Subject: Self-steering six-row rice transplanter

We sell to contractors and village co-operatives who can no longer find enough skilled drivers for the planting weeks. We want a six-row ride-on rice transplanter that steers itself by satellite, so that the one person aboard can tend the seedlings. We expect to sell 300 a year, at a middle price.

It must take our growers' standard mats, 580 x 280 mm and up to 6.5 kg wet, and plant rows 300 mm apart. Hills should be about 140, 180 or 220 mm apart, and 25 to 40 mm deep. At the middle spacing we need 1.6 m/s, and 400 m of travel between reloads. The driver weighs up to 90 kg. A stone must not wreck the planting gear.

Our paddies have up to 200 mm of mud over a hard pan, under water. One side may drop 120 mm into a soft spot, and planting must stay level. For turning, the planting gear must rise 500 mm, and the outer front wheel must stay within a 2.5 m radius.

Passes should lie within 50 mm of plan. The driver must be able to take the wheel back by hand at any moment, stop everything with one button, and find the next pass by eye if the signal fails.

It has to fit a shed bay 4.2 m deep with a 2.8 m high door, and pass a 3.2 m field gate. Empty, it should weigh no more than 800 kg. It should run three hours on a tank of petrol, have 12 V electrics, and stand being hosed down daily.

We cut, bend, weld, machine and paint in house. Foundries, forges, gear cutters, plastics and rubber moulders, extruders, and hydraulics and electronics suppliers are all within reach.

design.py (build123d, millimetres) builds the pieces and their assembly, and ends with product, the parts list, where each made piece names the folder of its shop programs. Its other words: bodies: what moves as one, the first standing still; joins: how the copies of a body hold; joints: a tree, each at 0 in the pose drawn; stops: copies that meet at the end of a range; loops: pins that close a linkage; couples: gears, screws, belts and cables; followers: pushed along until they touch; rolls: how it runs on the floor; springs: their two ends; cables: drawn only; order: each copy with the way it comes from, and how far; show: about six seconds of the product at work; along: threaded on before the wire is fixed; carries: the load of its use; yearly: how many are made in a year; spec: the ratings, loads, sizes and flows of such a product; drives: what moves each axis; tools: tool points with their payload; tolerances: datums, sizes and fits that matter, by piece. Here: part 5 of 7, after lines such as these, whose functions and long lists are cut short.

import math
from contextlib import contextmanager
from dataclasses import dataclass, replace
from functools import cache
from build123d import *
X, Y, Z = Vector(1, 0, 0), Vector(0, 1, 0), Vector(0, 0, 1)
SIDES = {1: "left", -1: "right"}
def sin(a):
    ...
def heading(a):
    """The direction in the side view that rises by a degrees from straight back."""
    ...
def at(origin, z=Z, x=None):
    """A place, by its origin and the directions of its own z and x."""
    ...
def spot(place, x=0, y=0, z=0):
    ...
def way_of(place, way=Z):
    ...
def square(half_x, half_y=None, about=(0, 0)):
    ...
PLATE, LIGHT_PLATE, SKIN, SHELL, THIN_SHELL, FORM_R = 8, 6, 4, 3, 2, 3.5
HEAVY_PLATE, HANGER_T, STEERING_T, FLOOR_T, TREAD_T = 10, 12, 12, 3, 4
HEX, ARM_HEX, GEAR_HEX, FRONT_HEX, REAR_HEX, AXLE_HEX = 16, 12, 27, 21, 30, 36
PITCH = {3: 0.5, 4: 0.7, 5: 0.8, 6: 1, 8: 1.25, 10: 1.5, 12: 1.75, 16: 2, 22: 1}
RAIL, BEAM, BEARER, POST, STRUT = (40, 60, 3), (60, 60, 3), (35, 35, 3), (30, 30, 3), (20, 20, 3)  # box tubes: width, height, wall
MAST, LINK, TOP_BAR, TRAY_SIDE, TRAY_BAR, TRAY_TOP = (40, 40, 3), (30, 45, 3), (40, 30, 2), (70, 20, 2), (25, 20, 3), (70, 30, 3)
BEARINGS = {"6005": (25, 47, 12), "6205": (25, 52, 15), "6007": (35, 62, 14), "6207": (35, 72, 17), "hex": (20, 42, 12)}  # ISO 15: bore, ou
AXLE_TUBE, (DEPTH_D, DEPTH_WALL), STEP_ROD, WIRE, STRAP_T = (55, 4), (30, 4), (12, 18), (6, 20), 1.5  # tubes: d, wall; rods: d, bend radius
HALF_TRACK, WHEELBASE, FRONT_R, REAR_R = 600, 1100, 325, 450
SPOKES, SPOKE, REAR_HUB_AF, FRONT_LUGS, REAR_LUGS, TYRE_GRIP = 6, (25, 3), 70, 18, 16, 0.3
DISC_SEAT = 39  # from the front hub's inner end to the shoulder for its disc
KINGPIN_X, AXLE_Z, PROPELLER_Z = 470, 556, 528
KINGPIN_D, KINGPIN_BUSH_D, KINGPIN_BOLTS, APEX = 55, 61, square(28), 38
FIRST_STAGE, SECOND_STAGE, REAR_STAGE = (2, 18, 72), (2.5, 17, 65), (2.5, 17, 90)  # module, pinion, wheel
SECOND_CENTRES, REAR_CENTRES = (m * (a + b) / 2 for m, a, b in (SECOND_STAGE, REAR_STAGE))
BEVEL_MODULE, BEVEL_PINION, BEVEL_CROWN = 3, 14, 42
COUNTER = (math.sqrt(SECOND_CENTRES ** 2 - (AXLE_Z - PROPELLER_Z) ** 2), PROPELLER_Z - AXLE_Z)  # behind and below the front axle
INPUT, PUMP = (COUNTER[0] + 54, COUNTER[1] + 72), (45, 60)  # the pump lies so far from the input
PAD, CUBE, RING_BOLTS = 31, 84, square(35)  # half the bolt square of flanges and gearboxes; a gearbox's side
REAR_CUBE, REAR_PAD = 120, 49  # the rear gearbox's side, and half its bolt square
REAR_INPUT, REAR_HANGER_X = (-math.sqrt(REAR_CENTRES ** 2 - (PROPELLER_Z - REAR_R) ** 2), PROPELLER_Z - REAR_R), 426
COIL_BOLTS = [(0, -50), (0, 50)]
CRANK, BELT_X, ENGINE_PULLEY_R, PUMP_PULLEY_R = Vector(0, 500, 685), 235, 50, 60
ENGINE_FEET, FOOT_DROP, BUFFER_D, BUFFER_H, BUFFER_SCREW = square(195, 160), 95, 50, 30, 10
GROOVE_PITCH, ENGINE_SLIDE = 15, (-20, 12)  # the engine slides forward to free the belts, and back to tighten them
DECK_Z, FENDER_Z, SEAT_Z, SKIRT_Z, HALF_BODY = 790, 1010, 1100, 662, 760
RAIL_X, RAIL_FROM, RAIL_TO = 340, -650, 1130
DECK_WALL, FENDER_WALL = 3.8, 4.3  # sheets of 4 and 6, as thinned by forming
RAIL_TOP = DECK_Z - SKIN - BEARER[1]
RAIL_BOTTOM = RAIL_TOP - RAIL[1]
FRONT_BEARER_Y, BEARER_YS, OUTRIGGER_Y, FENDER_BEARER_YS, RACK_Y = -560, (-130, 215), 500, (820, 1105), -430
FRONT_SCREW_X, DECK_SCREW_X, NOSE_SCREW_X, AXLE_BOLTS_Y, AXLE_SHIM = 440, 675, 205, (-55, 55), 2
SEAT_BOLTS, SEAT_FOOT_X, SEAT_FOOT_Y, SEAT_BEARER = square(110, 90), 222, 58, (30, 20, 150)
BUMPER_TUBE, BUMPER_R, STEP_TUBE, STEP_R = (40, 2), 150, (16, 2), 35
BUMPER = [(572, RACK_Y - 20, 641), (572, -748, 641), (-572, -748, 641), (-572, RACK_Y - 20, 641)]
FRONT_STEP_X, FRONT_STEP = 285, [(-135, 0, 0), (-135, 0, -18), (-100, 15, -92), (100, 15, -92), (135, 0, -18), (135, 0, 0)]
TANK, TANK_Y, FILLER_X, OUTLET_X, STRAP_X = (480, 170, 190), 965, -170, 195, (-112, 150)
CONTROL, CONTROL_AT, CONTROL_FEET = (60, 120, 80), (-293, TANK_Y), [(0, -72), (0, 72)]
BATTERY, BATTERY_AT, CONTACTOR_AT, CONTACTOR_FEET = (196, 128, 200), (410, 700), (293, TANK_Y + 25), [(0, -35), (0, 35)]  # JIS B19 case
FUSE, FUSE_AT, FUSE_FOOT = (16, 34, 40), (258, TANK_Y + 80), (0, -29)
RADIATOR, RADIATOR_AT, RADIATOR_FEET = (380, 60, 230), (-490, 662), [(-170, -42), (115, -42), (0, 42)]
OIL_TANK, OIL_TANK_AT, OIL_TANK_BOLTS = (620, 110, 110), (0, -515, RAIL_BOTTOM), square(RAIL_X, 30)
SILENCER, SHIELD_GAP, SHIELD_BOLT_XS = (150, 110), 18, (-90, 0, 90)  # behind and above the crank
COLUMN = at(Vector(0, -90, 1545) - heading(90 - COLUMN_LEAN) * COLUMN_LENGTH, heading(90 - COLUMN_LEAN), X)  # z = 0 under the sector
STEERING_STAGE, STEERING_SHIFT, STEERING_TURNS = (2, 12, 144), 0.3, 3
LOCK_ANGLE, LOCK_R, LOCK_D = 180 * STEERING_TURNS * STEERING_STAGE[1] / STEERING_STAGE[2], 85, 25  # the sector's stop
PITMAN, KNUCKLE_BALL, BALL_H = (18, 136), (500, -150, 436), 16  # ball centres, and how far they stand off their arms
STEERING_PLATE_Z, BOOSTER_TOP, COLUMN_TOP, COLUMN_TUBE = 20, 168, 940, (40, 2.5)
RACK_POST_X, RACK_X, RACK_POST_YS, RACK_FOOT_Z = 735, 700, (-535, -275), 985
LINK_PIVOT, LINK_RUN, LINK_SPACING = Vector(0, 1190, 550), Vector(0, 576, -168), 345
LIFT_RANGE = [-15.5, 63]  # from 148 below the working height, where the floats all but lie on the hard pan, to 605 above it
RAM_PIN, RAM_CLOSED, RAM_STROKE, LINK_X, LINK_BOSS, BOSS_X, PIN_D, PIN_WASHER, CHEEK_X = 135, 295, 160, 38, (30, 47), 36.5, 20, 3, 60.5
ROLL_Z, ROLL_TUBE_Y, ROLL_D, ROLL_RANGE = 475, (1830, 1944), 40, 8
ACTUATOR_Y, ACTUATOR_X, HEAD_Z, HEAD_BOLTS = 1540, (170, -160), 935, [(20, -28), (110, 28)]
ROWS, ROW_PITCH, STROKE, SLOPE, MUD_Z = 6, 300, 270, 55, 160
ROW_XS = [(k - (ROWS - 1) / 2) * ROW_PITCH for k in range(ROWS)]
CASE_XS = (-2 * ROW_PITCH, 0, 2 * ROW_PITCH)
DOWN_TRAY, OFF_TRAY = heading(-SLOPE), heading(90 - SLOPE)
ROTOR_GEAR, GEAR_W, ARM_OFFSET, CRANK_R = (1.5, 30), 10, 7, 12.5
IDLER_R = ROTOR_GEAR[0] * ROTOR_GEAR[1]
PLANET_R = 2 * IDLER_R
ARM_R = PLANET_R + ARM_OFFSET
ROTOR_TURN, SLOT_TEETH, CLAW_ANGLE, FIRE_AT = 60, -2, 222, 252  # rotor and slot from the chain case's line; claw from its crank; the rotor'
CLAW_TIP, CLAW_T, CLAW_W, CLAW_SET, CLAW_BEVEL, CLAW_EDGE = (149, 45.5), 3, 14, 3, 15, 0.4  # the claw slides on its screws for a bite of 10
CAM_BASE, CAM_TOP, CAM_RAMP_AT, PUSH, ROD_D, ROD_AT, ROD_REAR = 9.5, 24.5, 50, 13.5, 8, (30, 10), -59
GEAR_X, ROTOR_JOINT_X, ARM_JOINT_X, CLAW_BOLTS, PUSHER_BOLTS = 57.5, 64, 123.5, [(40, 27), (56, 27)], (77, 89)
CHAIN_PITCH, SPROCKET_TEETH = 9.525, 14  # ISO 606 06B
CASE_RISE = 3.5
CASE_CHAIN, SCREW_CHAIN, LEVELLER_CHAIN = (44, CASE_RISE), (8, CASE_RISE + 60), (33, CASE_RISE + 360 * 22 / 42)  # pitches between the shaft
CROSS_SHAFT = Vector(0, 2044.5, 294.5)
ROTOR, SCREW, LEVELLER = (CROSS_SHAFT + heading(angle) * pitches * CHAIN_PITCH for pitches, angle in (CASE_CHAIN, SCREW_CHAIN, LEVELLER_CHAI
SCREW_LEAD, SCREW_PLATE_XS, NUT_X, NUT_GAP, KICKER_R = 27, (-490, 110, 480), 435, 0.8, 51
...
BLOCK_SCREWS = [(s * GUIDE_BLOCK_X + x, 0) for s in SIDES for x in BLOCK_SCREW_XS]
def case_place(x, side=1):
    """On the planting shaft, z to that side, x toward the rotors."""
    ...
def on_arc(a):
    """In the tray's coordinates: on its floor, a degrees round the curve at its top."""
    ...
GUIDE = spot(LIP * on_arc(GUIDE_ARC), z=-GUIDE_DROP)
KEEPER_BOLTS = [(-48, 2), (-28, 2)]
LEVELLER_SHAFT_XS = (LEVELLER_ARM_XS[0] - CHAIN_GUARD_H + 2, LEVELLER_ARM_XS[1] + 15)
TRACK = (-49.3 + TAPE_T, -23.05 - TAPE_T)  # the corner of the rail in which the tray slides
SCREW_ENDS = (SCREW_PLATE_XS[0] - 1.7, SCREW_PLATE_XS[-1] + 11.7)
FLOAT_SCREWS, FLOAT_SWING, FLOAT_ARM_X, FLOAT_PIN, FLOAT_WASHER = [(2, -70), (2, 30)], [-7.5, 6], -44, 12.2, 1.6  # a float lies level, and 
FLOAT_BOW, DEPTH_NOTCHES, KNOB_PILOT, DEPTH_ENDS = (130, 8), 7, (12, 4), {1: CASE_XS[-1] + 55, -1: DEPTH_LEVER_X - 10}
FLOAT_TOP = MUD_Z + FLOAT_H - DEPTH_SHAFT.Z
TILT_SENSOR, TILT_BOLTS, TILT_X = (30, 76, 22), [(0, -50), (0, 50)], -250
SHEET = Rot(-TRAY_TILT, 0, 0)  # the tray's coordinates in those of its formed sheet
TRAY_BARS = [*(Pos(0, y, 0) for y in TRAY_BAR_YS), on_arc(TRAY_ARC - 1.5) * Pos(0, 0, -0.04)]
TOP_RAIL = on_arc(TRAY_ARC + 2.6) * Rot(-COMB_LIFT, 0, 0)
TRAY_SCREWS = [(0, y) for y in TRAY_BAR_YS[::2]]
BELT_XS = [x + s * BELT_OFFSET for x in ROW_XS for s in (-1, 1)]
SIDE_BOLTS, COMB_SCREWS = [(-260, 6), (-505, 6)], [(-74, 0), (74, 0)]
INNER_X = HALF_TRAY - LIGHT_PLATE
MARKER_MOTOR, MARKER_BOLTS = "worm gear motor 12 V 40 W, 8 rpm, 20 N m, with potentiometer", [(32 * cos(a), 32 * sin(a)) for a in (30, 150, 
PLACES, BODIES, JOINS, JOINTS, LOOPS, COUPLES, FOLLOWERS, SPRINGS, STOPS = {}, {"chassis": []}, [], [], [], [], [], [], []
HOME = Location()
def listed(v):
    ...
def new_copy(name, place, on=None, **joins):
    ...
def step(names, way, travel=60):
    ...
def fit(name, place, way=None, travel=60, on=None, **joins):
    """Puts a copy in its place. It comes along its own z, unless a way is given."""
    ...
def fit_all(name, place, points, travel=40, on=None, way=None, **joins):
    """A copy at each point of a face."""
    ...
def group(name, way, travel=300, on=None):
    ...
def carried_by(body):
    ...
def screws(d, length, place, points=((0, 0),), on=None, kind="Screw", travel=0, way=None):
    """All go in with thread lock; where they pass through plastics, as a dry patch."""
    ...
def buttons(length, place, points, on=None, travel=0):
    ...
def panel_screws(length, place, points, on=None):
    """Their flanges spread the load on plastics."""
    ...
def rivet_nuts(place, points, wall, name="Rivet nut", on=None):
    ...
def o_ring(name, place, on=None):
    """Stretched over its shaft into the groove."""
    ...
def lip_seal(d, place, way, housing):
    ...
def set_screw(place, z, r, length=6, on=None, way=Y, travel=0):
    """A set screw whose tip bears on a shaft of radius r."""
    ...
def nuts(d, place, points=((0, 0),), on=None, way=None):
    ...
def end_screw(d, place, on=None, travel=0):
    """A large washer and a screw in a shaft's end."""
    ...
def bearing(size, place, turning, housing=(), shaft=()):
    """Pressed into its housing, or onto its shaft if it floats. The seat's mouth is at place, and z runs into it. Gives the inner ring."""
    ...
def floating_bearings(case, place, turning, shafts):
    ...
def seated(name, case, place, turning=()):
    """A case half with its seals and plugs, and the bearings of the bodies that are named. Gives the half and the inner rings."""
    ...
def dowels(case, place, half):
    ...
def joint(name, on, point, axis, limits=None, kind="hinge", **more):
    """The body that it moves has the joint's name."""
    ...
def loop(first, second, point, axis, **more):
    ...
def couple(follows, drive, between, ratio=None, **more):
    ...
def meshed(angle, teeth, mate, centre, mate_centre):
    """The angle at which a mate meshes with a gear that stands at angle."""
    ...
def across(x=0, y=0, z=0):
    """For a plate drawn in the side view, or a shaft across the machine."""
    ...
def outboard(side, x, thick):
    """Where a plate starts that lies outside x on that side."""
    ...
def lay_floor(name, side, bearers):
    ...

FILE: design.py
def build_frame():
    """MIG welds, then powder, then the rivet nuts."""
    on_rails = lambda y, side=1: at((0, y, RAIL_TOP + BEARER[0] / 2), X * side, Z)
    with group("frame", Z):
        beam = fit("Rear beam", at((0, WHEELBASE, BEAM_Z), X, Z))
        for side in SIDES:
            hanger = fit("Rear hanger", across(outboard(side, REAR_HANGER_X, HANGER_T), WHEELBASE, REAR_R), X * side, weld=beam)
            fit("Hanger gusset", at((side * REAR_HANGER_X, WHEELBASE + 21, BEAM_Z - BEAM[1] / 2), Y * side, -X * side), -Z, weld=[beam, hanger])
            fit("Tower plate", across(outboard(side, CHEEK_X, PLATE), LINK_PIVOT.Y, LINK_PIVOT.Z), Y, 80, weld=beam)
        fit("Rear gearbox plate", across(DRIVE_X + REAR_CUBE / 2, REAR_SHAFT.Y, REAR_SHAFT.Z), -Y, weld=beam)
        rails = {side: fit("Frame rail", at((side * RAIL_X, 0, RAIL_BOTTOM + RAIL[1] / 2), Y), Z, weld=beam) for side in SIDES}
        both = list(rails.values())
        for side, rail in rails.items():
            fit_all("Rail sleeve", across(side * RAIL_X, 0, RAIL_BOTTOM + RAIL[1] / 2), [(y, 0) for y in AXLE_BOLTS_Y], 50, weld=rail)
            for face in SIDES:
                fit("Rail gusset", across(side * RAIL_X + outboard(face, RAIL[0] / 2, LIGHT_PLATE), WHEELBASE - BEAM[0] / 2, RAIL_BOTTOM), -Y, 20, weld=[rail, beam])
        rack = fit("Rack bearer", across(0, RACK_Y, BEAM_Z), -Z, weld=both)
        front = fit("Front bearer", on_rails(FRONT_BEARER_Y), Z, weld=both)
        bearers = [fit("Deck bearer", on_rails(y), Z, weld=both) for y in BEARER_YS]
        for _, y in ENGINE_FEET[1:3]:
            fit("Engine cradle", Pos(0, CRANK.Y + y, CRADLE_Z), -Z, weld=both)
        cheeks, outriggers, posts = [], [], {}
        for side, hand in SIDES.items():
            fit("Rack flange", across(outboard(side, RACK_POST_X - MAST[0] / 2 - 10, 10), RACK_Y, BEAM_Z), X * side, weld=rack)
            outriggers.append(fit("Outrigger", on_rails(OUTRIGGER_Y, side), Z, weld=rails[side]))
            fit("Seat bearer", at((side * SEAT_FOOT_X, OUTRIGGER_Y, RAIL_TOP + BEARER[0] - SEAT_BEARER[1] / 2), Y), Z, weld=outriggers[-1])
            fit(f"{hand.title()} side step", HOME, -Z, weld=[bearers[1], outriggers[-1]])
            cheeks.append(fit("Steering cheek", across(outboard(side, CHEEK_GAP, LIGHT_PLATE)), -Z, 80, weld=[rack, bearers[0]]))
            for y in FENDER_BEARER_YS:
                posts[side, y] = fit("Fender post", Pos(side * RAIL_X, y, RAIL_TOP), weld=rails[side])
        for side, outrigger in zip(SIDES, outriggers):
            lay_floor("Front floor", side, [front, bearers[0]])
            lay_floor("Side floor", side, [bearers[1], outrigger])
        lay_floor("Middle floor", 1, bearers)
        battery_tray = fit("Side tray", Pos(*BATTERY_AT, RAIL_TOP), weld=rails[1])
        radiator_tray = fit("Radiator tray", Pos(*RADIATOR_AT, RAIL_TOP), Y, 30, weld=[rails[-1], outriggers[1]])
        plate = fit("Steering plate", COLUMN * Pos(0, 0, STEERING_PLATE_Z), -Z, weld=cheeks)
        fit("Sector boss", SECTOR, [way_of(COLUMN) * 30, Y * 200], weld=plate)
        fit("Steering stop", SECTOR * Pos(LOCK_R, 0, 0), -way_of(COLUMN), weld=plate)
        tank_tray = fit("Tank tray", Pos(0, TANK_Y, RAIL_TOP), weld=both)
        for side in SIDES:
            fit("End stop", across(outboard(side, TANK[0] / 2 + 0.1, 4), TANK_Y, RAIL_TOP + 3), Z, weld=tank_tray)
            fit("End stop", across(BATTERY_AT[0] + outboard(side, BATTERY[0] / 2 + 0.1, 4), BATTERY_AT[1], RAIL_TOP + 4), Z, weld=battery_tray)
        uppers = {y: fit("Fender bearer", at((0, y, FENDER_Z - FENDER_WALL - POST[0] / 2), X, Z), Z, weld=[posts[side, y] for side in SIDES]) for y in FENDER_BEARER_YS}
        stays = [fit("Bumper stay", across(outboard(side, RAIL_X + RAIL[0] / 2, LIGHT_PLATE)), X * side, weld=rails[side]) for side in SIDES]
        bumper = fit("Bumper", HOME, -Y, weld=[rack, *stays])
        for side in SIDES:
            fit("Front step", Pos(side * FRONT_STEP_X, BUMPER[1][1], BUMPER[1][2] - BUMPER_TUBE[0] / 2), -Z, weld=bumper)
        under = {FRONT_BEARER_Y: front, **dict(zip(BEARER_YS, bearers))}
        for x, y in DECK_SCREWS + NOSE_SCREWS + PEDAL_SCREWS:
            rivet_nuts(Pos(0, 0, RAIL_TOP + BEARER[0]), [(x, y)], under.get(y, outriggers[x < 0]))
        for x, y in FENDER_SCREWS:
            rivet_nuts(Pos(0, 0, FENDER_Z - FENDER_WALL), [(x, y)], uppers[y])
        rivet_nuts(Pos(VALVE_X, WHEELBASE, RAIL_BOTTOM), VALVE_BOLTS, beam)
        rivet_nuts(Pos(0, TANK_Y, RAIL_TOP + 3), TANK_TRAY_NUTS, tank_tray)
        for place, points, tray in ((BATTERY_AT, SIDE_TRAY_NUTS, battery_tray), (RADIATOR_AT, RADIATOR_FEET, radiator_tray)):
            rivet_nuts(Pos(*place, RAIL_TOP + 4), points, tray, "Long rivet nut")
        for x, y in OIL_TANK_BOLTS:
            rivet_nuts(Pos(OIL_TANK_AT) * FLIP, [(x, y)], rails[math.copysign(1, x)])


def build_transmission():
    left, right = across(0, 0, AXLE_Z), across(0, 0, AXLE_Z) * FLIP
    counter_angle = meshed(0, SECOND_STAGE[2], SECOND_STAGE[1], (0, 0), COUNTER)
    counter = left * Pos(*COUNTER) * Rot(0, 0, counter_angle)
    first = left * Pos(*INPUT) * Rot(0, 0, meshed(counter_angle, FIRST_STAGE[2], FIRST_STAGE[1], COUNTER, INPUT))
    shafts = ["differential", "countershaft", "travel motor"]
    half, rings = seated("Right gearcase", GEARCASE_RIGHT, right, shafts)
    dowels(GEARCASE_RIGHT, right, half)
    with group("differential", X, 100, "differential"):
        cage = fit("Differential", left, press=rings[0])
        ring_gear = fit("Ring gear", left * Pos(0, 0, -32), -X, 80)
        screws(8, 25, left, RING_BOLTS)
    shaft = fit("Countershaft", counter, travel=140, on="countershaft", press=rings[1])
    pinion = fit("Input pinion", first, travel=100, on="travel motor", press=rings[2])
    wheel = fit("Counter gear", counter * Pos(0, 0, 30), on="countershaft")
    floating_bearings(GEARCASE_LEFT, left, shafts, (cage, shaft, pinion))
    with group("left gearcase", X, 120):
        seated("Left gearcase", GEARCASE_LEFT, left)
    screws(8, 25, left * Pos(0, 0, GEARCASE.ear), GEARCASE.bolts)
    unit, pump = left * Pos(*INPUT, GEARCASE.depth), across(BELT_X, PUMP_SHAFT.Y, PUMP_SHAFT.Z)
    step([new_copy("Hydrostatic unit", unit), new_copy("Motor shaft", first * Pos(0, 0, GEARCASE.depth), "travel motor"), new_copy("Pump shaft", pump, "pump")], X)
    screws(8, 25, unit * Pos(0, 0, 12), square(PAD))
    fit("Pump pulley", pump, on="pump")
    end_screw(8, pump * Pos(0, 0, 15), "pump")
    box = left * Pos(*COUNTER, DRIVE_X)
    gearbox("Take-off", box, counter * Pos(0, 0, DRIVE_X), "countershaft", {"propeller shaft": Y})
    for name, place in (("differential", left), ("countershaft", counter), ("travel motor", first), ("pump", pump)):
        joint(name, "chassis", place.position, X)
    joint("propeller shaft", "chassis", box.position, Y)
    couple("countershaft", "propeller shaft", ["Take-off gearbox wheel-1", "Take-off gearbox pinion-1"], 1, unit=True)
    couple("differential", "countershaft", [ring_gear, shaft], -SECOND_STAGE[1] / SECOND_STAGE[2])  # cage and half shafts turn as one, as when it is locked
    couple("travel motor", "countershaft", [pinion, wheel], -FIRST_STAGE[2] / FIRST_STAGE[1])


def gearbox(name, place, wheel, wheel_body, pinions, way=-X):
    names = [new_copy(f"{name} gearbox", place), new_copy(f"{name} gearbox wheel", wheel, wheel_body)]
    step(names + [new_copy(f"{name} gearbox pinion", at(place.position, out, X * out.Y), body) for body, out in pinions.items()], way)
    unit = GEARBOXES[name]
    screws(8, unit.screw, place * FLIP * Pos(0, 0, unit.size / 2 - SPOT_FACE), square(unit.pad), travel=unit.screw + 16)


def build_front_end(side, hand):
    out, knuckle, upright, wheel = X * side, f"{hand} kingpin", f"{hand} kingpin shaft", f"{hand} front wheel"
    axle = at((0, 0, AXLE_Z), out)
    apex, centre = Vector(side * KINGPIN_X, 0, AXLE_Z), Vector(side * KINGPIN_X, 0, FRONT_R)
    upper, lower, down = at(apex + out * APEX, -out, -Z), at(centre + out * APEX, -out, Z), at(apex, -Z, -out)
    stub = at(centre, out, Z) * Rot(0, 0, 180 / BEVEL_CROWN)
    with group(f"{hand} axle tube", out):
        tube = fit("Axle tube", axle * Pos(0, 0, GEARCASE.depth + PLATE))
        fit("Axle hanger", across(outboard(side, RAIL_X + RAIL[0] / 2 + AXLE_SHIM, PLATE), 0, AXLE_Z), out, weld=tube)
        fit("Axle flange", axle * Pos(0, 0, GEARCASE.depth), -out, weld=tube)
        fit("Axle flange", axle * Pos(0, 0, AXLE_END - PLATE), weld=tube)
    screws(8, 20, axle * Pos(0, 0, GEARCASE.depth + PLATE), square(PAD))
    fit("Half shaft", axle * Pos(0, 0, 35.2), travel=400, on="differential")
    with group(f"{hand} kingpin case", out, 80):
        case, (ring,) = seated("Kingpin case", KINGPIN_CASE, upper, ["differential"])
        driver = fit("Mitre gear", at(apex, -out), out, 100, "differential", press=ring)
        fit("Kingpin lid", upper * FLIP)
        screws(6, 16, upper * FLIP * Pos(0, 0, 3), KINGPIN_CASE.bolts)
    screws(8, 20, axle * Pos(0, 0, AXLE_END - PLATE) * FLIP, square(PAD), travel=70)
    with group(f"{hand} kingpin", -Z, 80):
        kingpin = fit("Kingpin", down)
        o_ring("Kingpin", down * Pos(0, 0, 86))
        top, foot = bearing("6005", down * Pos(0, 0, APEX), upright, kingpin), bearing("6005", down * Pos(0, 0, KINGPIN_LENGTH - 71) * FLIP, upright, kingpin)
        driven = fit("Mitre gear", down, Z, 30, upright, press=top)
        fit("Kingpin shaft", down * Pos(0, 0, SOCKET_FLOOR + 0.2), travel=150, on=upright)
        pinion = fit("Bevel pinion", at(centre, Z, -out), -Z, 30, upright, press=foot)
    screws(6, 20, down * Pos(0, 0, KINGPIN_CASE.neck[1] + 8), KINGPIN_BOLTS)
    with group(f"{hand} final case", -Z, 130, knuckle):
        case, (ring,) = seated("Final case", FINAL_CASE, lower, [wheel])
        dowels(FINAL_CASE, lower, case)
        fit("Kingpin bush", down, Z, 90, press=case)
        crown = fit("Crown wheel", stub * FLIP, out, 90, wheel)
        shaft = fit("Front axle", stub, travel=100, on=wheel, press=ring)
        floating_bearings(FINAL_COVER, lower * FLIP, [wheel], [shaft])
        with group(f"{hand} final cover", out, 120):
            seated("Final cover", FINAL_COVER, lower * FLIP)
        screws(8, 25, lower * FLIP * Pos(0, 0, FINAL_CASE.ear), FINAL_CASE.bolts)
        fit(f"{hand.title()} steering arm", Pos(centre), -out)
        screws(10, 30, lower * Pos(0, 0, FINAL_CASE.depth + STEERING_T), FINAL_CASE.pads)
    for s in SIDES:
        fit("Keeper screw", at(apex - Z * KEEPER_DROP + Y * s * (KEEPER_GROOVE[0] / 2 + 0.3), Y * s), travel=25, on=knuckle)
    joint(knuckle, "chassis", apex - Z * KEEPER_DROP, Z)
    joint(upright, "chassis", apex - Z * KEEPER_DROP, Z)
    joint(wheel, knuckle, centre, X)
    couple(upright, "differential", [driven, driver], -side)
    couple(wheel, upright, [crown, pinion], side * BEVEL_PINION / BEVEL_CROWN)  # steering also rolls the crown wheel round its pinion
    return stub


def build_rear_axle():
    pinions = rear_case_place(1) * Pos(REAR_CENTRES, 0, 0)
    fit("Propeller shaft", at((DRIVE_X, COUNTER[0] + TAKE_OFF_BOX.nose - 27, REAR_SHAFT.Z), Y), [Y * 35, -Z * 200], on="propeller shaft")
    gearbox("Rear", across(DRIVE_X, REAR_SHAFT.Y, REAR_SHAFT.Z), pinions * Pos(0, 0, DRIVE_X), "rear cross shaft", {"propeller shaft": -Y, "power take-off": Y}, [Y * 35, -Z * 200])
    for name in ("Take-off", "Rear"):
        set_screw(PLACES[f"{name} gearbox pinion"][0], GEARBOXES[name].nose - 8, HEX / 2, on="propeller shaft")
    for side in SIDES:
        coil = rear_case_place(side, REAR_HANGER_X) * Pos(REAR_CENTRES, 0, 0) * FLIP
        fit("Clutch coil", coil)
        screws(6, 12, coil * Pos(0, 0, 4), COIL_BOLTS)
    fit("Rear cross shaft", pinions, travel=900, on="rear cross shaft")
    angle, axles = meshed(0, REAR_STAGE[1], REAR_STAGE[2], (REAR_CENTRES, 0), (0, 0)), {}
    for side, hand in SIDES.items():
        out, wheel, outer = X * side, f"{hand} rear wheel", rear_case_place(side, REAR_JOINT_X)
        clutch, axles[side] = rear_case_place(side, CLUTCH_X) * Pos(REAR_CENTRES, 0, 0), outer * Rot(0, 0, angle)
        fit("Side clutch", clutch, travel=100, on="rear cross shaft")
        set_screw(clutch, -70, HEX / 2, 10, "rear cross shaft", travel=60)
        with group(f"{hand} rear case", out, 60):
            case, rings = seated("Rear case", REAR_CASE, outer * FLIP, [wheel, "rear cross shaft"])
            dowels(REAR_CASE, outer * FLIP, case)
            pinion = fit("Rear pinion", outer * Pos(REAR_CENTRES, 0, 0), travel=90, on="rear cross shaft", press=rings[1])
            big = fit("Rear gear", axles[side] * Pos(0, 0, 11) * FLIP, out, on=wheel)
            shaft = fit("Rear axle", axles[side], on=wheel, press=rings[0])
            floating_bearings(REAR_COVER, outer, [wheel, "rear cross shaft"], (shaft, pinion))
            with group(f"{hand} rear cover", out, 170):
                seated("Rear cover", REAR_COVER, outer)
            screws(8, 25, outer * Pos(0, 0, REAR_CASE.ear), REAR_CASE.bolts)
        screws(8, 25, rear_case_place(side, REAR_HANGER_X) * FLIP, REAR_CASE.pads)
        joint(wheel, "chassis", outer.position, X)
        if side > 0:
            couple("rear cross shaft", wheel, [pinion, big], -REAR_STAGE[2] / REAR_STAGE[1])
        else:
            couple(wheel, "rear cross shaft", [big, pinion], -REAR_STAGE[1] / REAR_STAGE[2])
    clutch = at(CLUTCH_AT, Y)
    step([new_copy("Planting clutch", clutch), new_copy("Clutch rotor", clutch, "power take-off"), new_copy("Clutch hub", clutch, "planting clutch")], Y)
    set_screw(clutch, -22, 26, 10)
    joint("rear cross shaft", "chassis", REAR_SHAFT, X)
    for name in ("power take-off", "planting clutch"):  # the closed clutch joins them, for hills 142, 178 or 222 mm apart; no couple
        joint(name, "chassis", CLUTCH_AT, Y)
    couple("propeller shaft", "rear cross shaft", ["Rear gearbox pinion-1", "Rear gearbox wheel-1"], -REAR_BOX.ratio, unit=True)
    couple("power take-off", "rear cross shaft", ["Rear gearbox pinion-2", "Rear gearbox wheel-1"], REAR_BOX.ratio, unit=True)
    return axles


def build_wheels(side, hand, stub, axle):
    out = X * side
    with group(f"{hand} front wheel", out, 100, f"{hand} front wheel"):
        middle = at((side * HALF_TRACK, 0, FRONT_R), out, -Z)
        hub = fit("Front hub", stub * Pos(0, 0, FRONT_HUB_FROM))
        disc = fit("Wheel disc", middle * Pos(0, 0, KINGPIN_X + FRONT_HUB_FROM + DISC_SEAT - HALF_TRACK), weld=hub)
        rim = fit("Front rim", middle, weld=disc)
        fit("Front tyre", middle, "opened", press=rim, glue=rim)  # stretched over the rim, onto rubber-to-metal adhesive
    end_screw(10, stub * Pos(0, 0, FRONT_HUB_FROM + 54), f"{hand} front wheel")
    with group(f"{hand} rear wheel", out, 100, f"{hand} rear wheel"):
        middle = axle * Pos(0, 0, REAR_HUB_FROM + 30)
        hub = fit("Rear hub", middle)
        spokes = [fit("Spoke", middle * Rot(0, 0, 30 + 360 * k / SPOKES) * at((REAR_HUB_AF / 2, 0, 0), X), weld=hub) for k in range(SPOKES)]
        rim = fit("Rear rim", middle, weld=spokes)
        fit("Rear tyre", at(middle.position, out, -Z), "opened", press=rim, glue=rim)
    end_screw(12, middle * Pos(0, 0, 30), f"{hand} rear wheel")


def build_steering_gear():
    up, wheel = way_of(COLUMN), "steering"
    fit("Bush 30", SECTOR * Pos(0, 0, 60), [up * 55, -Y * 50, Z * 400], press="Sector boss-1")
    fit("Bush 30", SECTOR * Pos(0, 0, BOSS_FOOT) * FLIP, travel=20, press="Sector boss-1")
    with group("torque generator", up, 80):
        step([new_copy("Torque generator", COLUMN), new_copy("Generator spool", COLUMN, wheel)], up)
        pinion = fit("Steering pinion", COLUMN, -up, on=wheel)
        set_screw(COLUMN, 16.2, HEX / 2, on=wheel)
    screws(8, 20, COLUMN * Pos(0, 0, STEERING_PLATE_Z) * FLIP, square(PAD))
    with group("sector", -up, 90, "pitman"):
        sector = fit("Sector", SECTOR * Pos(0, 0, SECTOR_Z))
        shaft = fit("Sector shaft", SECTOR, -up, 80, press=sector)
        fit("Sensor magnet", SECTOR * Pos(0, 0, 67), glue=shaft)
    fit("Circlip 30", SECTOR * Pos(0, 0, 62.25), [up * 28, -Y * 50, Z * 400], on="pitman", snap=shaft)
    fit("Angle sensor", SECTOR * Pos(0, 0, BOSS_TOP), [up * 15, -Y * 50, Z * 400])
    screws(4, 12, SECTOR * Pos(0, 0, BOSS_TOP + 4), SENSOR_BOLTS)
    joint(wheel, "chassis", COLUMN.position, up, [-180 * STEERING_TURNS, 180 * STEERING_TURNS])
    joint("pitman", "chassis", SECTOR.position, up)
    STOPS.extend({"joint": wheel, "at": s * 180 * STEERING_TURNS, "between": [sector, "Steering stop-1"]} for s in SIDES)
    couple("pitman", wheel, [sector, pinion], -STEERING_STAGE[1] / STEERING_STAGE[2])
    for side, hand in SIDES.items():
        (inner, outer), tie, knuckle = tie_rod_ends(side), f"{hand} tie rod", f"{hand} kingpin"
        along = (outer - inner).normalized()
        with group(tie, [-way_of(COLUMN, Y) * 70, -Z * 200], on=tie):
            fit("Tie rod", at(inner + along * 30, along, along.cross(Z)))
            for point, toward, stud, body in ((inner, along, up, "pitman"), (outer, -along, Z, knuckle)):
                fit("Jam nut M16", at(point + toward * 50, toward, toward.cross(Z)), -toward, 30)
                step([new_copy("Tie rod end", at(point, toward, stud - toward * stud.dot(toward))), new_copy("Tie rod ball", at(point, stud, X), body)], -toward, 30)
        for point, toward, body in ((inner, up, "pitman"), (outer, -Z, knuckle)):
            nuts(12, at(point + toward * (BALL_H + STEERING_T), toward, X), on=body, way=X * side)
            screws(12, 60, at(point - toward * BALL_H, -toward, X), on=body)
        joint(tie, "pitman", inner, up, kind="ball")
        loop(tie, knuckle, outer, Z, type="ball")


def build_engine():
    feet, crank = Pos(0, CRANK.Y, CRADLE_Z), across(BELT_X, CRANK.Y, CRANK.Z)
    fit_all("Engine mount", feet, ENGINE_FEET)
    screws(BUFFER_SCREW, 16, feet * Pos(0, 0, -LIGHT_PLATE) * FLIP, ENGINE_FEET)
    step([new_copy("Engine", Pos(CRANK)), new_copy("Crankshaft", crank, "engine")], [Z * 5, -X * 45, Z * 600])
    screws(BUFFER_SCREW, 18, feet * Pos(0, 0, BUFFER_H + 8), ENGINE_FEET)
    fit("Heat shield", Pos(CRANK) * SHIELD, [Y * 5, Z * 300])
    buttons(12, Pos(CRANK) * SHIELD * Pos(0, 0, STRAP_T), [(x, 0) for x in SHIELD_BOLT_XS])
    pulley = fit("Engine pulley", crank, [X * 35, -Z * 200], on="engine")
    end_screw(8, crank * Pos(0, 0, 15), "engine")
    belt, _ = (fit("V-belt", at(PUMP_SHAFT + X * (BELT_X + s * GROOVE_PITCH / 2), X, CRANK - PUMP_SHAFT), "wound") for s in SIDES)  # laid on with the engine slid forward
    joint("engine", "chassis", CRANK + X * 150, X)
    couple("pump", "engine", ["Pump pulley-1", pulley], belt=belt)  # oil drives the travel motor at the ratio that the speed lever sets: no couple
    with group("seat bridge", Z):
        base = Pos(0, OUTRIGGER_Y, DECK_Z - SKIN)
        hoop = fit("Seat hoop", base)
        fit("Seat plate", Pos(0, OUTRIGGER_Y, SEAT_Z - SKIN - PLATE), weld=hoop)
    screws(8, 20, base * Pos(0, 0, LIGHT_PLATE), SEAT_FEET)
    tray = Pos(0, TANK_Y, RAIL_TOP + 3)
    with group("fuel tank", Z):
        tank = fit("Fuel tank", tray)
        fit("Filler neck", tray * Pos(FILLER_X, 0, FILLER_TOP), weld=tank)
    for x in STRAP_X:
        fit("Tank strap", tray * Pos(x, 0, 0), [X * (270 - x), Z * 10])
        buttons(16, tray * Pos(x, 0, 1.5), [(0, s * (TANK[1] / 2 + STRAP_FOOT)) for s in SIDES])
    fit("Tank grommet", tray * Pos(OUTLET_X, 0, TANK[2]), travel=12, press=tank)
    fit("Machine controller", Pos(*CONTROL_AT, RAIL_TOP + 3))
    buttons(16, Pos(*CONTROL_AT, RAIL_TOP + 6), CONTROL_FEET)
    fit("Battery", Pos(*BATTERY_AT, RAIL_TOP + 4))
    fit("Battery strap", Pos(*BATTERY_AT, RAIL_TOP + 4), travel=260)
    buttons(16, Pos(*BATTERY_AT, RAIL_TOP + 5.5), SIDE_TRAY_NUTS)
    fit("Radiator", Pos(*RADIATOR_AT, RAIL_TOP + 4))
    buttons(20, Pos(*RADIATOR_AT, RAIL_TOP + 7), RADIATOR_FEET)
    fit("Main contactor", Pos(*CONTACTOR_AT, RAIL_TOP + 3))
    buttons(16, Pos(*CONTACTOR_AT, RAIL_TOP + 6), CONTACTOR_FEET)
    fit("Fuse holder", Pos(*FUSE_AT, RAIL_TOP + 3))
    buttons(16, Pos(*FUSE_AT, RAIL_TOP + 6), [FUSE_FOOT])
    fit("Oil tank", Pos(OIL_TANK_AT), -Z, 200)
    buttons(16, Pos(OIL_TANK_AT) * FLIP * Pos(0, 0, 3), OIL_TANK_BOLTS)
    fit("Lift valve", Pos(VALVE_X, WHEELBASE, RAIL_BOTTOM), Y, 100)
    screws(6, 60, Pos(VALVE_X, WHEELBASE, RAIL_BOTTOM + 44), VALVE_BOLTS)


def link_pin(point, on, name="Link pin", half=CHEEK_X + PLATE):
    if name == "Link pin":
        fit("Pin washer", at(point - X * half, -X), travel=10, on=on)
    fit(name, at(point + X * (half - PIN_LENGTHS[name]), -X), travel=PIN_LENGTHS[name] + 25, on=on)
    nuts(16, at(point + X * half, X), on=on)


def build_lift():
    run, length, ram = LINK_RUN.normalized(), LINK_RUN.length, (RAM_EYE - LINK_PIVOT).normalized()
    upper_pivot = LINK_PIVOT + Z * LINK_SPACING
    for name, body, pivot, pins in (("Lower link", "lower links", LINK_PIVOT, (0, length)), ("Upper link", "lift", upper_pivot, (0, RAM_PIN, length))):
        place = at(pivot, run, X)
        with group(body, ram if RAM_PIN in pins else Y, 150, body):
            tie = fit("Link tie", place * across(0, 0, 0.75 * length))
            for side in SIDES:
                tube = fit(name, place * Pos(side * LINK_X, 0, 0), X * side, weld=tie)
                for z in pins:
                    fit("Link boss", place * across(side * BOSS_X, 0, z), X * side, weld=tube)
        if pivot is LINK_PIVOT:
            step([new_copy("Lift cylinder", at(LINK_PIVOT, ram, X), "lift cylinder"), new_copy("Lift rod", at(RAM_EYE, ram, X), "lift rod")], ram, 480)
    link_pin(LINK_PIVOT, "chassis")
    link_pin(upper_pivot, "chassis")
    link_pin(RAM_EYE, "lift", "Ram pin", PIN_LENGTHS["Ram pin"] / 2)
    with group("hitch", Y, 350, "hitch"):
        front, rear = ROLL_TUBE_Y
        tube = fit("Roll tube", at((0, front, ROLL_Z), Y))
        webs = [fit("Hitch web", at((0, y, ROLL_Z), Y), Y * s, weld=tube) for y, s in ((front + 10, -1), (rear - 18, 1))]
        plates = [fit("Hitch plate", across(outboard(side, CHEEK_X, PLATE)), X * side, weld=webs) for side in SIDES]
        head = fit("Hitch head", Pos(0, ACTUATOR_Y, HEAD_Z), weld=plates)
        fit("Actuator lug", at((ACTUATOR_X[0], ACTUATOR_Y + 20.15, UNIT_TOP.Z), -Y), Z, weld=head)
        for y, s in ((front, -1), (rear, 1)):
            fit("Bush 40", at((0, y, ROLL_Z), Y * s), travel=35, press=tube)
    link_pin(HITCH_FOOT, "hitch")
    link_pin(HITCH_FOOT + Z * LINK_SPACING, "hitch")
    stowed = at((CHEEK_X + PLATE, LINK_PIVOT.Y, LINK_PIVOT.Z + LINK_SPACING / 2 - PROP_HOLE), Z, -Y)
    fit("Lift prop", stowed, X)
    panel_screws(12, stowed * at((0, LIGHT_PLATE, PROP_HOLE), Y), [(0, 0)])
    joint("lift", "chassis", upper_pivot, X, LIFT_RANGE)
    joint("hitch", "lift", HITCH_FOOT + Z * LINK_SPACING, X)
    joint("lower links", "chassis", LINK_PIVOT, X)
    joint("lift cylinder", "chassis", LINK_PIVOT, X)
    drawn = (RAM_EYE - LINK_PIVOT).length
    joint("lift rod", "lift cylinder", RAM_EYE, ram, [RAM_CLOSED - drawn, RAM_CLOSED + RAM_STROKE - drawn], "slide")
    loop("lower links", "hitch", HITCH_FOOT, X)
    loop("lift rod", "lift", RAM_EYE, X)


def build_unit_frame():
    beam = fit("Unit beam", across(0, UNIT_BEAM.Y, UNIT_BEAM.Z))
    head = fit("Headstock", at((0, UNIT_FRONT, ROLL_Z), -Y), weld=beam)
    fit("Roll shaft", at((0, ROLL_TUBE_Y[0], ROLL_Z), Y), -Y, weld=head)
    posts = {side: fit("Unit post", at((side * UNIT_POST_X, UNIT_BEAM.Y, UNIT_OVER), POST_RUN.normalized(), X), weld=beam) for side in SIDES}
    top = fit("Unit top bar", across(0, UNIT_TOP.Y, UNIT_TOP.Z), Z, weld=posts.values())
    fit_all("Top bar sleeve", Pos(UNIT_TOP), BLOCK_SCREWS, weld=top)
    fit("Roll peg", at((ACTUATOR_X[1], ACTUATOR_Y + 10.15, UNIT_TOP.Z), Y), -Y, weld=top)
    fit("Gearbox hanger", across(-GEARCASE.depth), -Z, weld=beam)
    for x in RAIL_BRACKET_XS:
        fit("Rail bracket", Pos(x, 0, 0), weld=beam)
    brackets = [fit("Shuttle chain plate" if x == SCREW_PLATE_XS[1] else "Screw bracket", across(x), Y, weld=beam) for x in SCREW_PLATE_XS]
    arms = {(side, x): fit(name, across(outboard(side, x, HEAVY_PLATE)), -Y, weld=beam) for side in SIDES for name, x in zip(("Leveller chain plate", "Leveller arm"), LEVELLER_ARM_XS)}
    for x in CASE_XS:
        fit("Case hanger", across(x + CHAIN_CASE.depth), -Z, weld=beam)
    on_shaft = lambda x: across(x, DEPTH_SHAFT.Y, DEPTH_SHAFT.Z)
    quadrant = fit("Depth quadrant", on_shaft(DEPTH_LEVER_X - LIGHT_PLATE), Y, 250, weld=posts[-1])
    plates = [fit("Marker plate", at((side * MARKER_PIVOT.X, UNIT_REAR + LIGHT_PLATE / 2, MARKER_PIVOT.Z), -Y * side, X * side), Y, weld=beam) for side in SIDES]
    fit("Rear guard", HOME, Y, weld=plates)
    for x, bracket, side in zip(SCREW_PLATE_XS, brackets, (-1, -1, 1)):
        fit("Bush 20", at(SCREW + X * (x + 5 + 5 * side), X * side), travel=20, press=bracket)
    for (side, x), arm in arms.items():
        inward = x == LEVELLER_ARM_XS[1]
        fit("Bush 20", at(LEVELLER + X * side * (x if inward else x + 10), X * (-side if inward else side)), travel=20, press=arm)
    with group("depth shaft", -Z, 300, "depth"):
        shaft = fit("Depth shaft", on_shaft(DEPTH_ENDS[-1]))
        lever = fit("Depth lever", on_shaft(DEPTH_LEVER_X), -X, weld=shaft)
        collars = [(CHAIN_CASE.depth + s * (LIGHT_PLATE + 0.4), "Depth collar") for s in SIDES]
        for x, name in sorted(collars + [(x + FLOAT_ARM_X, "Float arm") for x in CASE_XS]):
            fit(name, on_shaft(x), travel=CASE_XS[-1] + 80 - x, weld=shaft)
    for side, x in DEPTH_ENDS.items():
        fit("Tube plug", at(DEPTH_SHAFT + X * x, X * side), travel=20, on="depth", press=shaft)
    for x in CASE_XS[::2]:
        fit("Shaft keeper", on_shaft(x + CHAIN_CASE.depth + LIGHT_PLATE), -Z)
        screws(6, 12, on_shaft(x + CHAIN_CASE.depth + 2 * LIGHT_PLATE), KEEPER_BOLTS)
    grip = DEPTH_SHAFT + X * (DEPTH_LEVER_X - LIGHT_PLATE) + heading(KNOB_ANGLE) * KNOB_R
    knob = fit("Depth knob", at(grip, -X), travel=25, on="depth knob")
    joint("depth", "unit roll", DEPTH_SHAFT, X, DEPTH_RANGE, holds_by=[lever, quadrant], after={"depth knob": 4 * 360})
    joint("depth knob", "depth", grip, -X, [0, 9 * 360], "screw", pitch=PITCH[8], comes_out=True)
    STOPS.extend({"joint": "depth", "at": end, "between": [knob, quadrant]} for end in DEPTH_RANGE)
    for k, x in enumerate(CASE_XS, 1):
        pivot, body = DEPTH_SHAFT + Vector(x, FLOAT_ARM, 0), f"float {k}"
        bracket = fit("Float bracket", Pos(pivot), Y, on=body)
        STOPS.extend({"joint": body, "at": end, "between": [bracket, shaft]} for end in FLOAT_SWING)
        under_head = pivot + X * (FLOAT_ARM_X + HEAVY_PLATE + 0.15 - FLOAT_PIN)
        fit("Float washer", at(under_head + X * FLOAT_WASHER, -X), travel=15, on=body)
        fit("Float pin", at(under_head, -X), travel=27, on=body)
        nuts(8, at(pivot + X * (FLOAT_ARM_X + HEAVY_PLATE + 3.15), X), on=body)
        foot = Pos(pivot + Z * (FLOAT_TOP + 3))
        with group(body, -Z, 60, body):
            shell = fit("Float", Pos(pivot + Z * (FLOAT_TOP - FLOAT_H / 2)))
            rivet_nuts(Pos(pivot + Z * FLOAT_TOP), FLOAT_SCREWS, shell, "Long rivet nut")  # nuts and screws go in with sealant
        if not x:
            fit("Tilt sensor", foot * Pos(Vector(FLOAT_SCREWS[0]) - Vector(TILT_BOLTS[0])), travel=30, on=body)
            foot *= Pos(0, 0, 3)
        buttons(20, foot, FLOAT_SCREWS, body)
        joint(body, "depth", pivot + X * FLOAT_ARM_X, X, FLOAT_SWING, holds_by="load")  # the mud carries it level; lifted, it falls nose down to its stop
    sensor = at((TILT_X, UNIT_BEAM.Y, UNIT_OVER), Z, Y)
    rivet_nuts(sensor, TILT_BOLTS, beam)
    fit("Tilt sensor", sensor, travel=30)
    panel_screws(16, sensor * Pos(0, 0, 3), TILT_BOLTS)

def build_arm(name, rotor, centre, side, cam, crank):
    """A planting arm, cocked, on the planet shaft through centre, which lies in its lid's inner face; crank: that shaft's heading."""
    out, ahead, up, pusher = X * side, heading(crank + CLAW_ANGLE), heading(crank + CLAW_ANGLE - 90), name.replace("arm", "push rod")
    line = centre + up * ROD_AT[0] - out * ROD_AT[1]
    on_rod = lambda x: at(line + ahead * x, ahead, up)
    flat = lambda height: at(centre + up * height, up * side, ahead)
    top = lambda height: at(centre + up * height, up, ahead)
    with group(name, out, 45, name):
        case = fit(f"{SIDES[side].title()} planting arm", at(centre, -out, ahead))
        lip_seal(50, at(centre - out * (ARM_CASE.room + 1), -out), out, case)
        fit("Rod bush", on_rod(ROD_SEAL_X - ROD_BUSH[1]), travel=40, press=case)
        lip_seal(ROD_D, on_rod(ROD_SEAL_X), ahead, case)
        follower = fit("Cam follower", at(centre - out * ROD_AT[1] - ahead * (CAM_TOP + FINGER_T / 2), ahead * side, up), out, 30, pusher)
        spring = fit("Push spring", on_rod(SPRING_SEAT), out, 30)
        buffer = fit("Rod buffer", on_rod(-CAM_TOP), out, 30, pusher)
        fit("Push rod", on_rod(0), travel=140, on=pusher, press=[follower, buffer])
        fit("Pusher", flat(ROD_AT[0] + ROD_FLAT[2] + 1), up, 20, pusher)
        screws(4, 8, top(ROD_AT[0] + ROD_FLAT[2] + 2), [(x, -side * ROD_AT[1]) for x in PUSHER_BOLTS], pusher)
        fit("Arm lid", at(centre + out * LID_T / 2, -X, heading(crank)), out, 20)
        screws(5, 16, at(centre + out * LID_T, out, ahead), [(x, -side * y) for x, y in ARM_CASE.bolts])
        fit("Claw", flat(CLAW_TIP[1]), up, 20)
        screws(5, 12, top(CLAW_SEAT + CLAW_T), [(x, -side * z) for x, z in CLAW_BOLTS])
    end_screw(6, at(centre + out * LID_T, out), name)
    joint(name, rotor, centre - out * 30, X)
    joint(pusher, name, line + ahead * (ROD_SEAL_X - ROD_BUSH[1] / 2), ahead, [-0.5, PUSH], "slide")
    FOLLOWERS.append({"joint": pusher, "between": [follower, cam], "toward": 1})
    SPRINGS.append({"copy": spring, "from": [name, listed(line + ahead * SPRING_SEAT)], "to": [pusher, listed(line - ahead * (CAM_TOP + FINGER_T))]})


SLOT_HEADING = CASE_RISE + SLOT_TEETH * 360 / ROTOR_GEAR[1]


def crank_heading(rotor):
    """Where the slot holds an arm's crank, when that arm stands at this heading from the rotor shaft."""
    return SLOT_HEADING - math.degrees(math.asin(ARM_OFFSET / CRANK_R * sin(rotor - SLOT_HEADING)))


def build_rotor(x, side, shaft):
    row, out = ROW_XS.index(x + side * ROW_PITCH / 2) + 1, X * side
    ends = {letter: CASE_RISE + ROTOR_TURN + half for letter, half in (("a", 0), ("b", 180))}
    flange, rotor = at(ROTOR + X * x + out * CHAIN_CASE.depth, out, heading(CASE_RISE)), at(ROTOR + X * x + out * ROTOR_JOINT_X, out, heading(ends["a"]))
    on_rotor = lambda end, r, z, turned_to: at(spot(rotor, z=z) + heading(end) * r, out, heading(turned_to))
    fit("Sun flange", flange, travel=70)
    screws(5, 14, flange * Pos(0, 0, 5), SUN_BOLTS)
    with group(f"row {row} rotor cover", out, 60, shaft):
        cover = fit("Rotor cover", rotor * FLIP)
        lip_seal(35, rotor * FLIP * Pos(0, 0, ROTOR_COVER.room + 1), out, cover)
        for pin, r in (("Planet pin", PLANET_R), ("Idler pin", IDLER_R)):
            fit_all(pin, rotor * Pos(0, 0, -ROTOR_COVER.room - PIN_SEAT), [(s * r, 0) for s in SIDES], 25, press=cover)
    sun, cams = fit("Sun gear", rotor * Pos(0, 0, GEAR_Z), travel=40), {}
    for letter, end in ends.items():
        idler, planet, arm = (f"row {row} {name} {letter}" for name in ("idler", "planet", "arm"))
        gears = []
        for name, body, r, angle in (("Idler", idler, IDLER_R, end + 180 / ROTOR_GEAR[1]), ("Planet", planet, PLANET_R, SLOT_HEADING)):
            place = on_rotor(end, r, GEAR_Z, angle)
            with group(body, out, 40, body):
                gears.append(fit(f"{name} gear", place))
                fit(f"{name} bush", place, -out, 30, press=gears[-1])
            joint(body, shaft, place.position, X)
        couple(idler, shaft, [gears[0], sun], 1)
        couple(planet, idler, gears[::-1], -1)
        crank = on_rotor(end, ARM_R, 0, crank_heading(end))
        pin = crank * Pos(CRANK_R, 0, CRANK_TOP - CRANK_PIN[1])
        with group(f"row {row} crank {letter}", out, 30, arm):
            fit("Crank pin", pin, -out, 15, press=fit("Planet shaft", crank))
        loop(planet, arm, spot(pin, z=SLOT_HUB[1] / 2), X, type="slot", along=listed(heading(SLOT_HEADING)))
    with group(f"row {row} rotor case", out, 80, shaft):
        case = fit("Rotor case", rotor)
        step_lead = crank_heading(FIRE_AT) + CLAW_ANGLE + 180 - FIRE_AT
        for letter, end in ends.items():  # a jig times the cams as they are pressed in
            place = on_rotor(end, ARM_R, ROTOR_CASE.room, end + step_lead)
            cams[letter] = fit(f"{SIDES[side].title()} cam sleeve", place, travel=30, press=case)
            fit("Arm bush", place, -out, 30, press=cams[letter])
    screws(5, 16, rotor * Pos(0, 0, ROTOR_CASE.ear), ROTOR_CASE.bolts, shaft)
    end_screw(8, rotor * Pos(0, 0, ROTOR_CASE.depth), shaft)
    for letter, end in ends.items():
        build_arm(f"row {row} arm {letter}", shaft, on_rotor(end, ARM_R, ARM_REACH, 0).position, side, cams[letter], crank_heading(end))


def tensioner(place, wall):
    """On the face of a wall; the slack run lies on its -y side."""
    fit("Chain tensioner", place, travel=30)
    screws(5, 2 * math.floor(wall / 2 + 3), place * Pos(0, 0, -wall) * Rot(0, 180, 0), TENSIONER_BOLTS)


def build_planting_drive():
    main = "planting"
    with group("planting gearbox", [-X * 20, heading(10) * 400]):  # it comes with its screws in their holes
        gearbox("Planting", across(DRIVE_X, CROSS_SHAFT.Y, CROSS_SHAFT.Z), case_place(DRIVE_X), main, {"planting input": -Y})
    for k, x in enumerate(CASE_XS, 1):
        shaft, place = f"rotor shaft {k}", case_place(x)
        with group(f"chain case {k}", [-X * 0.4, heading(20) * 220, Z * 500]):
            case, _ = seated("Chain case", CHAIN_CASE, case_place(x, -1), [main, shaft])
            dowels(CHAIN_CASE, case_place(x, -1), case)
            tensioner(place * Pos(CASE_CENTRES - TENSIONER_AT, 0, -CHAIN_CASE.room), CHAIN_CASE.wall)
            wheels = [fit("Sprocket", place * Pos(CASE_CENTRES, 0, 0), on=shaft), fit("Safety sprocket", place, on=main)]
            belt = fit("Case chain", place, "wound")
            with group(f"chain cover {k}", X, 40):
                seated("Chain cover", CHAIN_COVER, place, [main, shaft])
            screws(6, 35, place * Pos(0, 0, CHAIN_CASE.ear), CHAIN_CASE.bolts)
            fit("Rotor shaft", place * Pos(CASE_CENTRES, 0, 0), travel=130, on=shaft)
            for side in SIDES:
                build_rotor(x, side, shaft)
        screws(5, 14, place * Pos(0, 0, CHAIN_CASE.depth + LIGHT_PLATE), HANGER_BOLTS, travel=90 if x > 0 else 0)
        joint(shaft, "unit roll", ROTOR + X * x, X)
        couple(shaft, main, wheels, belt=belt)
    takers = [("shuttle screw", "Shuttle", SCREW_PLATE_XS[1], SCREW, SCREW_CHAIN), *((f"{hand} leveller", "Leveller", side * LEVELLER_ARM_XS[0], LEVELLER, LEVELLER_CHAIN) for side, hand in SIDES.items())]
    seats = []
    for body, name, x, to, run in takers:
        out = X * math.copysign(1, x)
        plate, span = at(CROSS_SHAFT + X * x, -out, to - CROSS_SHAFT), run[0] * CHAIN_PITCH
        middle = plate * Pos(0, 0, CHAIN_GUARD_H / 2)
        place = middle * Pos(span, 0, 0)
        seats.append(middle * Rot(0, 0, 180) if to is SCREW else at(middle.position, -out, heading(CASE_RISE + LEVELLER_SEAT) * -out.X))
        fit_all("Guard standoff", plate, guard_posts(run), 10)
        driver, driven = fit("Sprocket", seats[-1], travel=10, on=main), fit("Bored sprocket", place, travel=10, on=body)
        if to is LEVELLER:
            tensioner(plate * Pos(TENSIONER_AT, 0, 0) * Rot(0, 0, 90 + 90 * out.X), HEAVY_PLATE)
            roller = at(to + out * (LEVELLER_ARM_XS[0] + 11.7), out, -Z * out.X)
            fit("Levelling roller", roller, -Y, 150, body)
            fit("Leveller shaft", at(to + out * LEVELLER_SHAFT_XS[0], out), travel=760, on=body)
            for z in (30, LEVELLER_LENGTH - 30):
                set_screw(roller, z, 10, on=body, travel=LEVELLER_R)
            set_screw(place, 9, 10, on=body)
        belt = fit(f"{name} chain", middle, "wound")
        fit(f"{name} guard", plate, [-out * 33, Y * 10, Z * 200] if to is SCREW else [-out * 33, -Y * 200])
        panel_screws(12, plate * Pos(0, 0, CHAIN_GUARD_H + THIN_SHELL), guard_posts(run))
        if to is SCREW:
            kickers = [at(SCREW + X * (FEED_LEVER_X + s * STROKE / 2), X, heading(150)) for s in SIDES]
            for kicker in kickers:
                fit("Feed kicker", kicker, OFF_TRAY, on=body)
            nut = fit("Shuttle nut", at(SCREW + X * NUT_X, X, DOWN_TRAY), OFF_TRAY, on="shuttle")
            screw = fit("Shuttle screw", at(SCREW, X), travel=1000, on=body)
            for end, side in zip(SCREW_ENDS, (-1, 1)):
                end_screw(10, at(SCREW + X * end, X * side), body)
            for kicker in kickers:
                set_screw(kicker, 0, 10, 10, body, -X)
            set_screw(place, 9, 10, on=body, travel=CHAIN_GUARD_R)
            couple(body, "shuttle", [screw, nut], -360 / SCREW_LEAD, unit=True)  # the screw is the driver, and turns one way through both strokes
        joint(body, "unit roll", place.position, X)
        couple(*((main, body, [driver, driven]) if to is SCREW else (body, main, [driven, driver])), belt=belt)
    fit("Planting shaft", case_place(0), travel=1300, on=main)
    for side in SIDES:
        end_screw(8, case_place(side * (CASE_XS[-1] + CHAIN_CASE.room + BEARINGS["hex"][2]), side), main, 100)
    for place in seats:
        set_screw(place, 9, HEX / 2, on=main, travel=CHAIN_GUARD_R)
    joint(main, "unit roll", CROSS_SHAFT, X)
    joint("planting input", "unit roll", CROSS_SHAFT + Vector(DRIVE_X, -45, 0), Y)
    couple("planting input", main, ["Planting gearbox pinion-1", "Planting gearbox wheel-1"], -PLANTING_BOX.ratio, unit=True)


def build_tray():
    with group("tray", [OFF_TRAY * 45, Z * 400], on="shuttle"):
        right = fit("Tray side", TRAY * Pos(-HALF_TRAY - TRAY_SIDE[1] / 2, 0, 0))
        bars = [fit("Tray bar", TRAY * place * across(0, 0, -SHELL - TRAY_BAR[1] / 2), weld=right) for place in TRAY_BARS]
        bars.append(fit("Top rail", TRAY * TOP_RAIL * across(0, 0, -TRAY_TOP[1] / 2), weld=right))
        ribs = {x: fit("Tray rib", TRAY * across(x), travel=HALF_TRAY + 20 - x, weld=bars) for x in RIB_XS}
        sides = {-1: right, 1: fit("Tray side", TRAY * Pos(HALF_TRAY + TRAY_SIDE[1] / 2, 0, 0), X, weld=bars)}
        for side, tube in sides.items():
            fit_all("Tray sleeve", TRAY * across(side * (HALF_TRAY + TRAY_SIDE[1] / 2)), SIDE_BOLTS, way=X * side, weld=tube)
        fit("Shuttle fork", LIP * across(NUT_X), -OFF_TRAY, weld=bars[1])
        guide = TRAY * on_arc(GUIDE_ARC) * Pos(0, 0, -GUIDE_DROP)
        for side in SIDES:
            fit("Guide block", Pos(side * GUIDE_BLOCK_X, UNIT_TOP.Y, UNIT_TOP.Z + TOP_BAR[1] / 2), -Z, on="unit roll")
        fit("Guide bar", guide * across(), travel=HALF_TRAY + RIB_XS[-1] + 40)
        for side in SIDES:
            end_screw(8, guide * at(X * side * (RIB_XS[-1] + LIGHT_PLATE / 2), X * side))
        for x, rib in ribs.items():
            fit_all("Bush 15", TRAY * across(x + LIGHT_PLATE / 2), [(y, -ROLLER_DROP) for y in ROLLER_YS], 15, press=rib)
        for side, hand in SIDES.items():
            with group(f"{hand} roller plate", -OFF_TRAY, 140):
                plate = fit("Roller plate", TRAY * across(side * (HALF_TRAY - LIGHT_PLATE / 2)))
                fit_all("Bush 15", TRAY * at(X * side * INNER_X, -X * side), [(y, side * ROLLER_DROP) for y in ROLLER_YS], 15, press=plate)
            buttons(30, TRAY * at((side * (HALF_TRAY + TRAY_SIDE[1]), 0, 0), X * side), [(y, side * z) for y, z in SIDE_BOLTS])
        with group("feed lever", -OFF_TRAY, 100, "feed lever"):
            place = TRAY * across(FEED_LEVER_X, ROLLER_YS[0], -ROLLER_DROP)
            lever = fit("Feed lever", place)
            rings = new_copy("Freewheel outer ring", place, press=lever), new_copy("Freewheel inner ring", place, "mat feed")
            step(rings, X, 20)
        joint("feed lever", "shuttle", place.position, X, [-33, 0])  # each kick of 32 degrees moves the belts 18 mm, more than the deepest bite, through the freewheel, which no couple can say
        rollers = {}
        for y, body in zip(ROLLER_YS, ("mat feed", "feed idler")):
            on_shaft = lambda x: TRAY * across(x, y, -ROLLER_DROP)
            for x in ROW_XS:
                rollers[body, x] = fit("Feed roller", on_shaft(x), -OFF_TRAY, 80, body)
            fit("Feed shaft", on_shaft(0), travel=2 * HALF_TRAY + 40, on=body, glue=rings[1:] if body == "mat feed" else ())  # retaining compound, on the drawn bar
            for x in ROW_XS:
                set_screw(on_shaft(x), 0, FEED_D / 2, 20, body)
            for side in SIDES:
                end_screw(6, TRAY * at((side * (HALF_TRAY + FEED_PLAY), y, -ROLLER_DROP), X * side), body)
            joint(body, "shuttle", on_shaft(0).position, X)
        belts = [new_copy("Feed belt", TRAY * across(x, ROLLER_YS[0], -ROLLER_DROP)) for x in BELT_XS]
        step(belts, "wound")  # they are endless, and go round their rollers before the shafts slide in
    screws(6, 45, Pos(0, UNIT_TOP.Y, UNIT_TOP.Z - TOP_BAR[1] / 2) * FLIP, BLOCK_SCREWS)
    with group("lower rail", X, 2 * HALF_UNIT + 200):
        rail = fit("Lower rail", LIP)
        fit("Slide tape", LIP, travel=30, glue=rail)
    buttons(16, LIP * Pos(0, 0, TRACK[1]), [(x + a, b) for x in RAIL_BRACKET_XS for a, b in RAIL_SCREWS])
    with carried_by("shuttle"):
        for x in ROW_XS:
            fit("Tray sheet", Pos(x, 0) * TRAY * SHEET.inverse(), travel=120)
            fit_all("Tapping screw", Pos(x, 0) * TRAY, TRAY_SCREWS, 15)
        for x in ROW_XS:
            fit("Comb", TRAY * TOP_RAIL * Pos(x, 0, 0))
            fit_all("Tapping screw", TRAY * TOP_RAIL * Pos(x, 0, SHELL), COMB_SCREWS, 15)
        with group("press rack", OFF_TRAY, 60):
            wire = lambda x: TRAY * Pos(x, 0, PRESS_ROD_Z - 9)
            first = fit("Press wire", wire(ROW_XS[0]))
            rods = [fit("Press rod", TRAY * across(0, y, PRESS_ROD_Z), OFF_TRAY, weld=first) for y in PRESS_ROD_YS]
            for x in ROW_XS[1:]:
                fit("Press wire", wire(x), -OFF_TRAY, weld=rods)
        for side in SIDES:
            screws(6, 16, TRAY * at((side * HALF_TRAY, 0, 0), X * side), [(y, side * PRESS_ROD_Z) for y in PRESS_ROD_YS])
    joint("shuttle", "unit roll", GUIDE, X, [-STROKE, 0], "slide", after={"lift": 0, "unit roll": 0})
    couple("feed idler", "mat feed", [rollers["feed idler", ROW_XS[0]], rollers["mat feed", ROW_XS[0]]], belt=belts[0])
    FOLLOWERS.append({"joint": "feed lever", "between": [lever, "Feed kicker-2"], "toward": 1})
    STOPS.append({"joint": "feed lever", "at": 0, "between": [lever, bars[1]]})
    STOPS.extend({"joint": "shuttle", "at": end, "between": ["Shuttle nut-1", bracket]} for end, bracket in ((0, "Screw bracket-2"), (-STROKE, "Shuttle chain plate-1")))  # the groove turns the nut back just short of them


def build_marker(side, hand):
    body, pivot = f"{hand} marker", Vector(side * MARKER_PIVOT.X, MARKER_PIVOT.Y, MARKER_PIVOT.Z)
    arm, motor = Pos(pivot) * Rot(0, 0 if side > 0 else 90, 0), at((pivot.X, UNIT_REAR, pivot.Z), -Y)
    step([new_copy("Marker motor", motor), new_copy("Marker spindle", arm * at((0, UNIT_REAR - pivot.Y, 0), Y), body)], -Y)
    screws(6, 16, motor * Pos(0, 0, -LIGHT_PLATE) * Rot(0, 180, 0), MARKER_BOLTS)
    knee, end = (Vector(side * x, y, z) for x, y, z in MARKER_ARM[-2:])
    tip = arm * at(end + (end - knee).normalized() * 15, end - knee, X * side)
    with group(body, Y, 40, body):
        hub = fit("Marker hub", arm * at((0, 0, 0), Y))
        tube = fit(f"{hand.title()} marker arm", arm, way_of(arm, X * side), weld=hub)
        fit("Marker tip", tip, weld=tube)
        fit("Marker wheel", tip * across(35.15), on=f"{body} wheel")
        fit("Pivot screw", tip * across(45.3), travel=40)
    end_screw(6, arm * at((0, 12.5, 0), Y), body)
    joint(body, "unit roll", pivot, -Y * side, [0, 90] if side > 0 else [-90, 0])
    joint(f"{body} wheel", body, spot(tip, 35.15), way_of(tip, X))


def build_planting_unit():
    with group("planting unit", Y, 500, "unit roll"):
        build_unit_frame()
        build_planting_drive()
        build_tray()
        for side, hand in SIDES.items():
            build_marker(side, hand)
    cap = at((0, ROLL_TUBE_Y[0] - 2.2, ROLL_Z), -Y)
    fit("Roll cap", cap, travel=20, on="unit roll")
    screws(12, 25, cap * Pos(0, 0, LIGHT_PLATE), on="unit roll")
    fixed, moving = (Vector(x, ACTUATOR_Y, UNIT_TOP.Z) for x in ACTUATOR_X)
    step([new_copy("Roll actuator", at(fixed, -X, -Y), "roll actuator"), new_copy("Roll rod", at(moving, -X, -Y), "roll rod")], -Y, 100)
    for point, body in ((fixed, "hitch"), (moving, "unit roll")):
        fit("Pivot screw", at(point - Y * 10.15, -Y), travel=40, on=body)
    head = Pos(0, ACTUATOR_Y, HEAD_Z + LIGHT_PLATE)
    for z in (0, 60):
        fit_all("Cover standoff", head * Pos(0, 0, z), HEAD_BOLTS, 12, "hitch")
    fit("Actuator cover", head, X, 300, "hitch")
    panel_screws(12, head * Pos(0, 0, 122), HEAD_BOLTS, "hitch")
    joint("unit roll", "hitch", Vector(0, sum(ROLL_TUBE_Y) / 2, ROLL_Z), Y, [-ROLL_RANGE, ROLL_RANGE])
    joint("roll actuator", "hitch", fixed, Y)
    joint("roll rod", "roll actuator", moving, -X, [-75, 75], "slide")
    loop("roll rod", "unit roll", moving, Y)


def build_cardan():
    along = (CARDAN_FRONT - CARDAN_REAR).normalized()
    second, front, rear = along.cross(X), at(CARDAN_FRONT, Y), at(CARDAN_REAR, -Y, -X)
    step([new_copy("Cardan yoke", front, "planting clutch"), new_copy("Cardan cross", at(CARDAN_FRONT, along, X), "front cross"), new_copy("Cardan tube", at(CARDAN_FRONT, along, second), "cardan tube"),
          new_copy("Cardan bar", at(CARDAN_REAR, -along, second), "cardan bar"), new_copy("Cardan cross", at(CARDAN_REAR, along, X), "rear cross"), new_copy("Cardan yoke", rear, "planting input")], Y, 40)
    set_screw(front, -YOKE - 8, HEX / 2, on="planting clutch")
    build_planting_unit()
    set_screw(rear, -YOKE - 8, HEX / 2, on="planting input")
    joint("rear cross", "planting input", CARDAN_REAR, X)
    joint("cardan bar", "rear cross", CARDAN_REAR, second)
    joint("cardan tube", "cardan bar", CARDAN_REAR + along * 270, along, [-138, 60], "slide")
    joint("front cross", "cardan tube", CARDAN_FRONT, second)
    for side in SIDES:
        loop("front cross", "planting clutch", CARDAN_FRONT + X * side * 23.5, X)
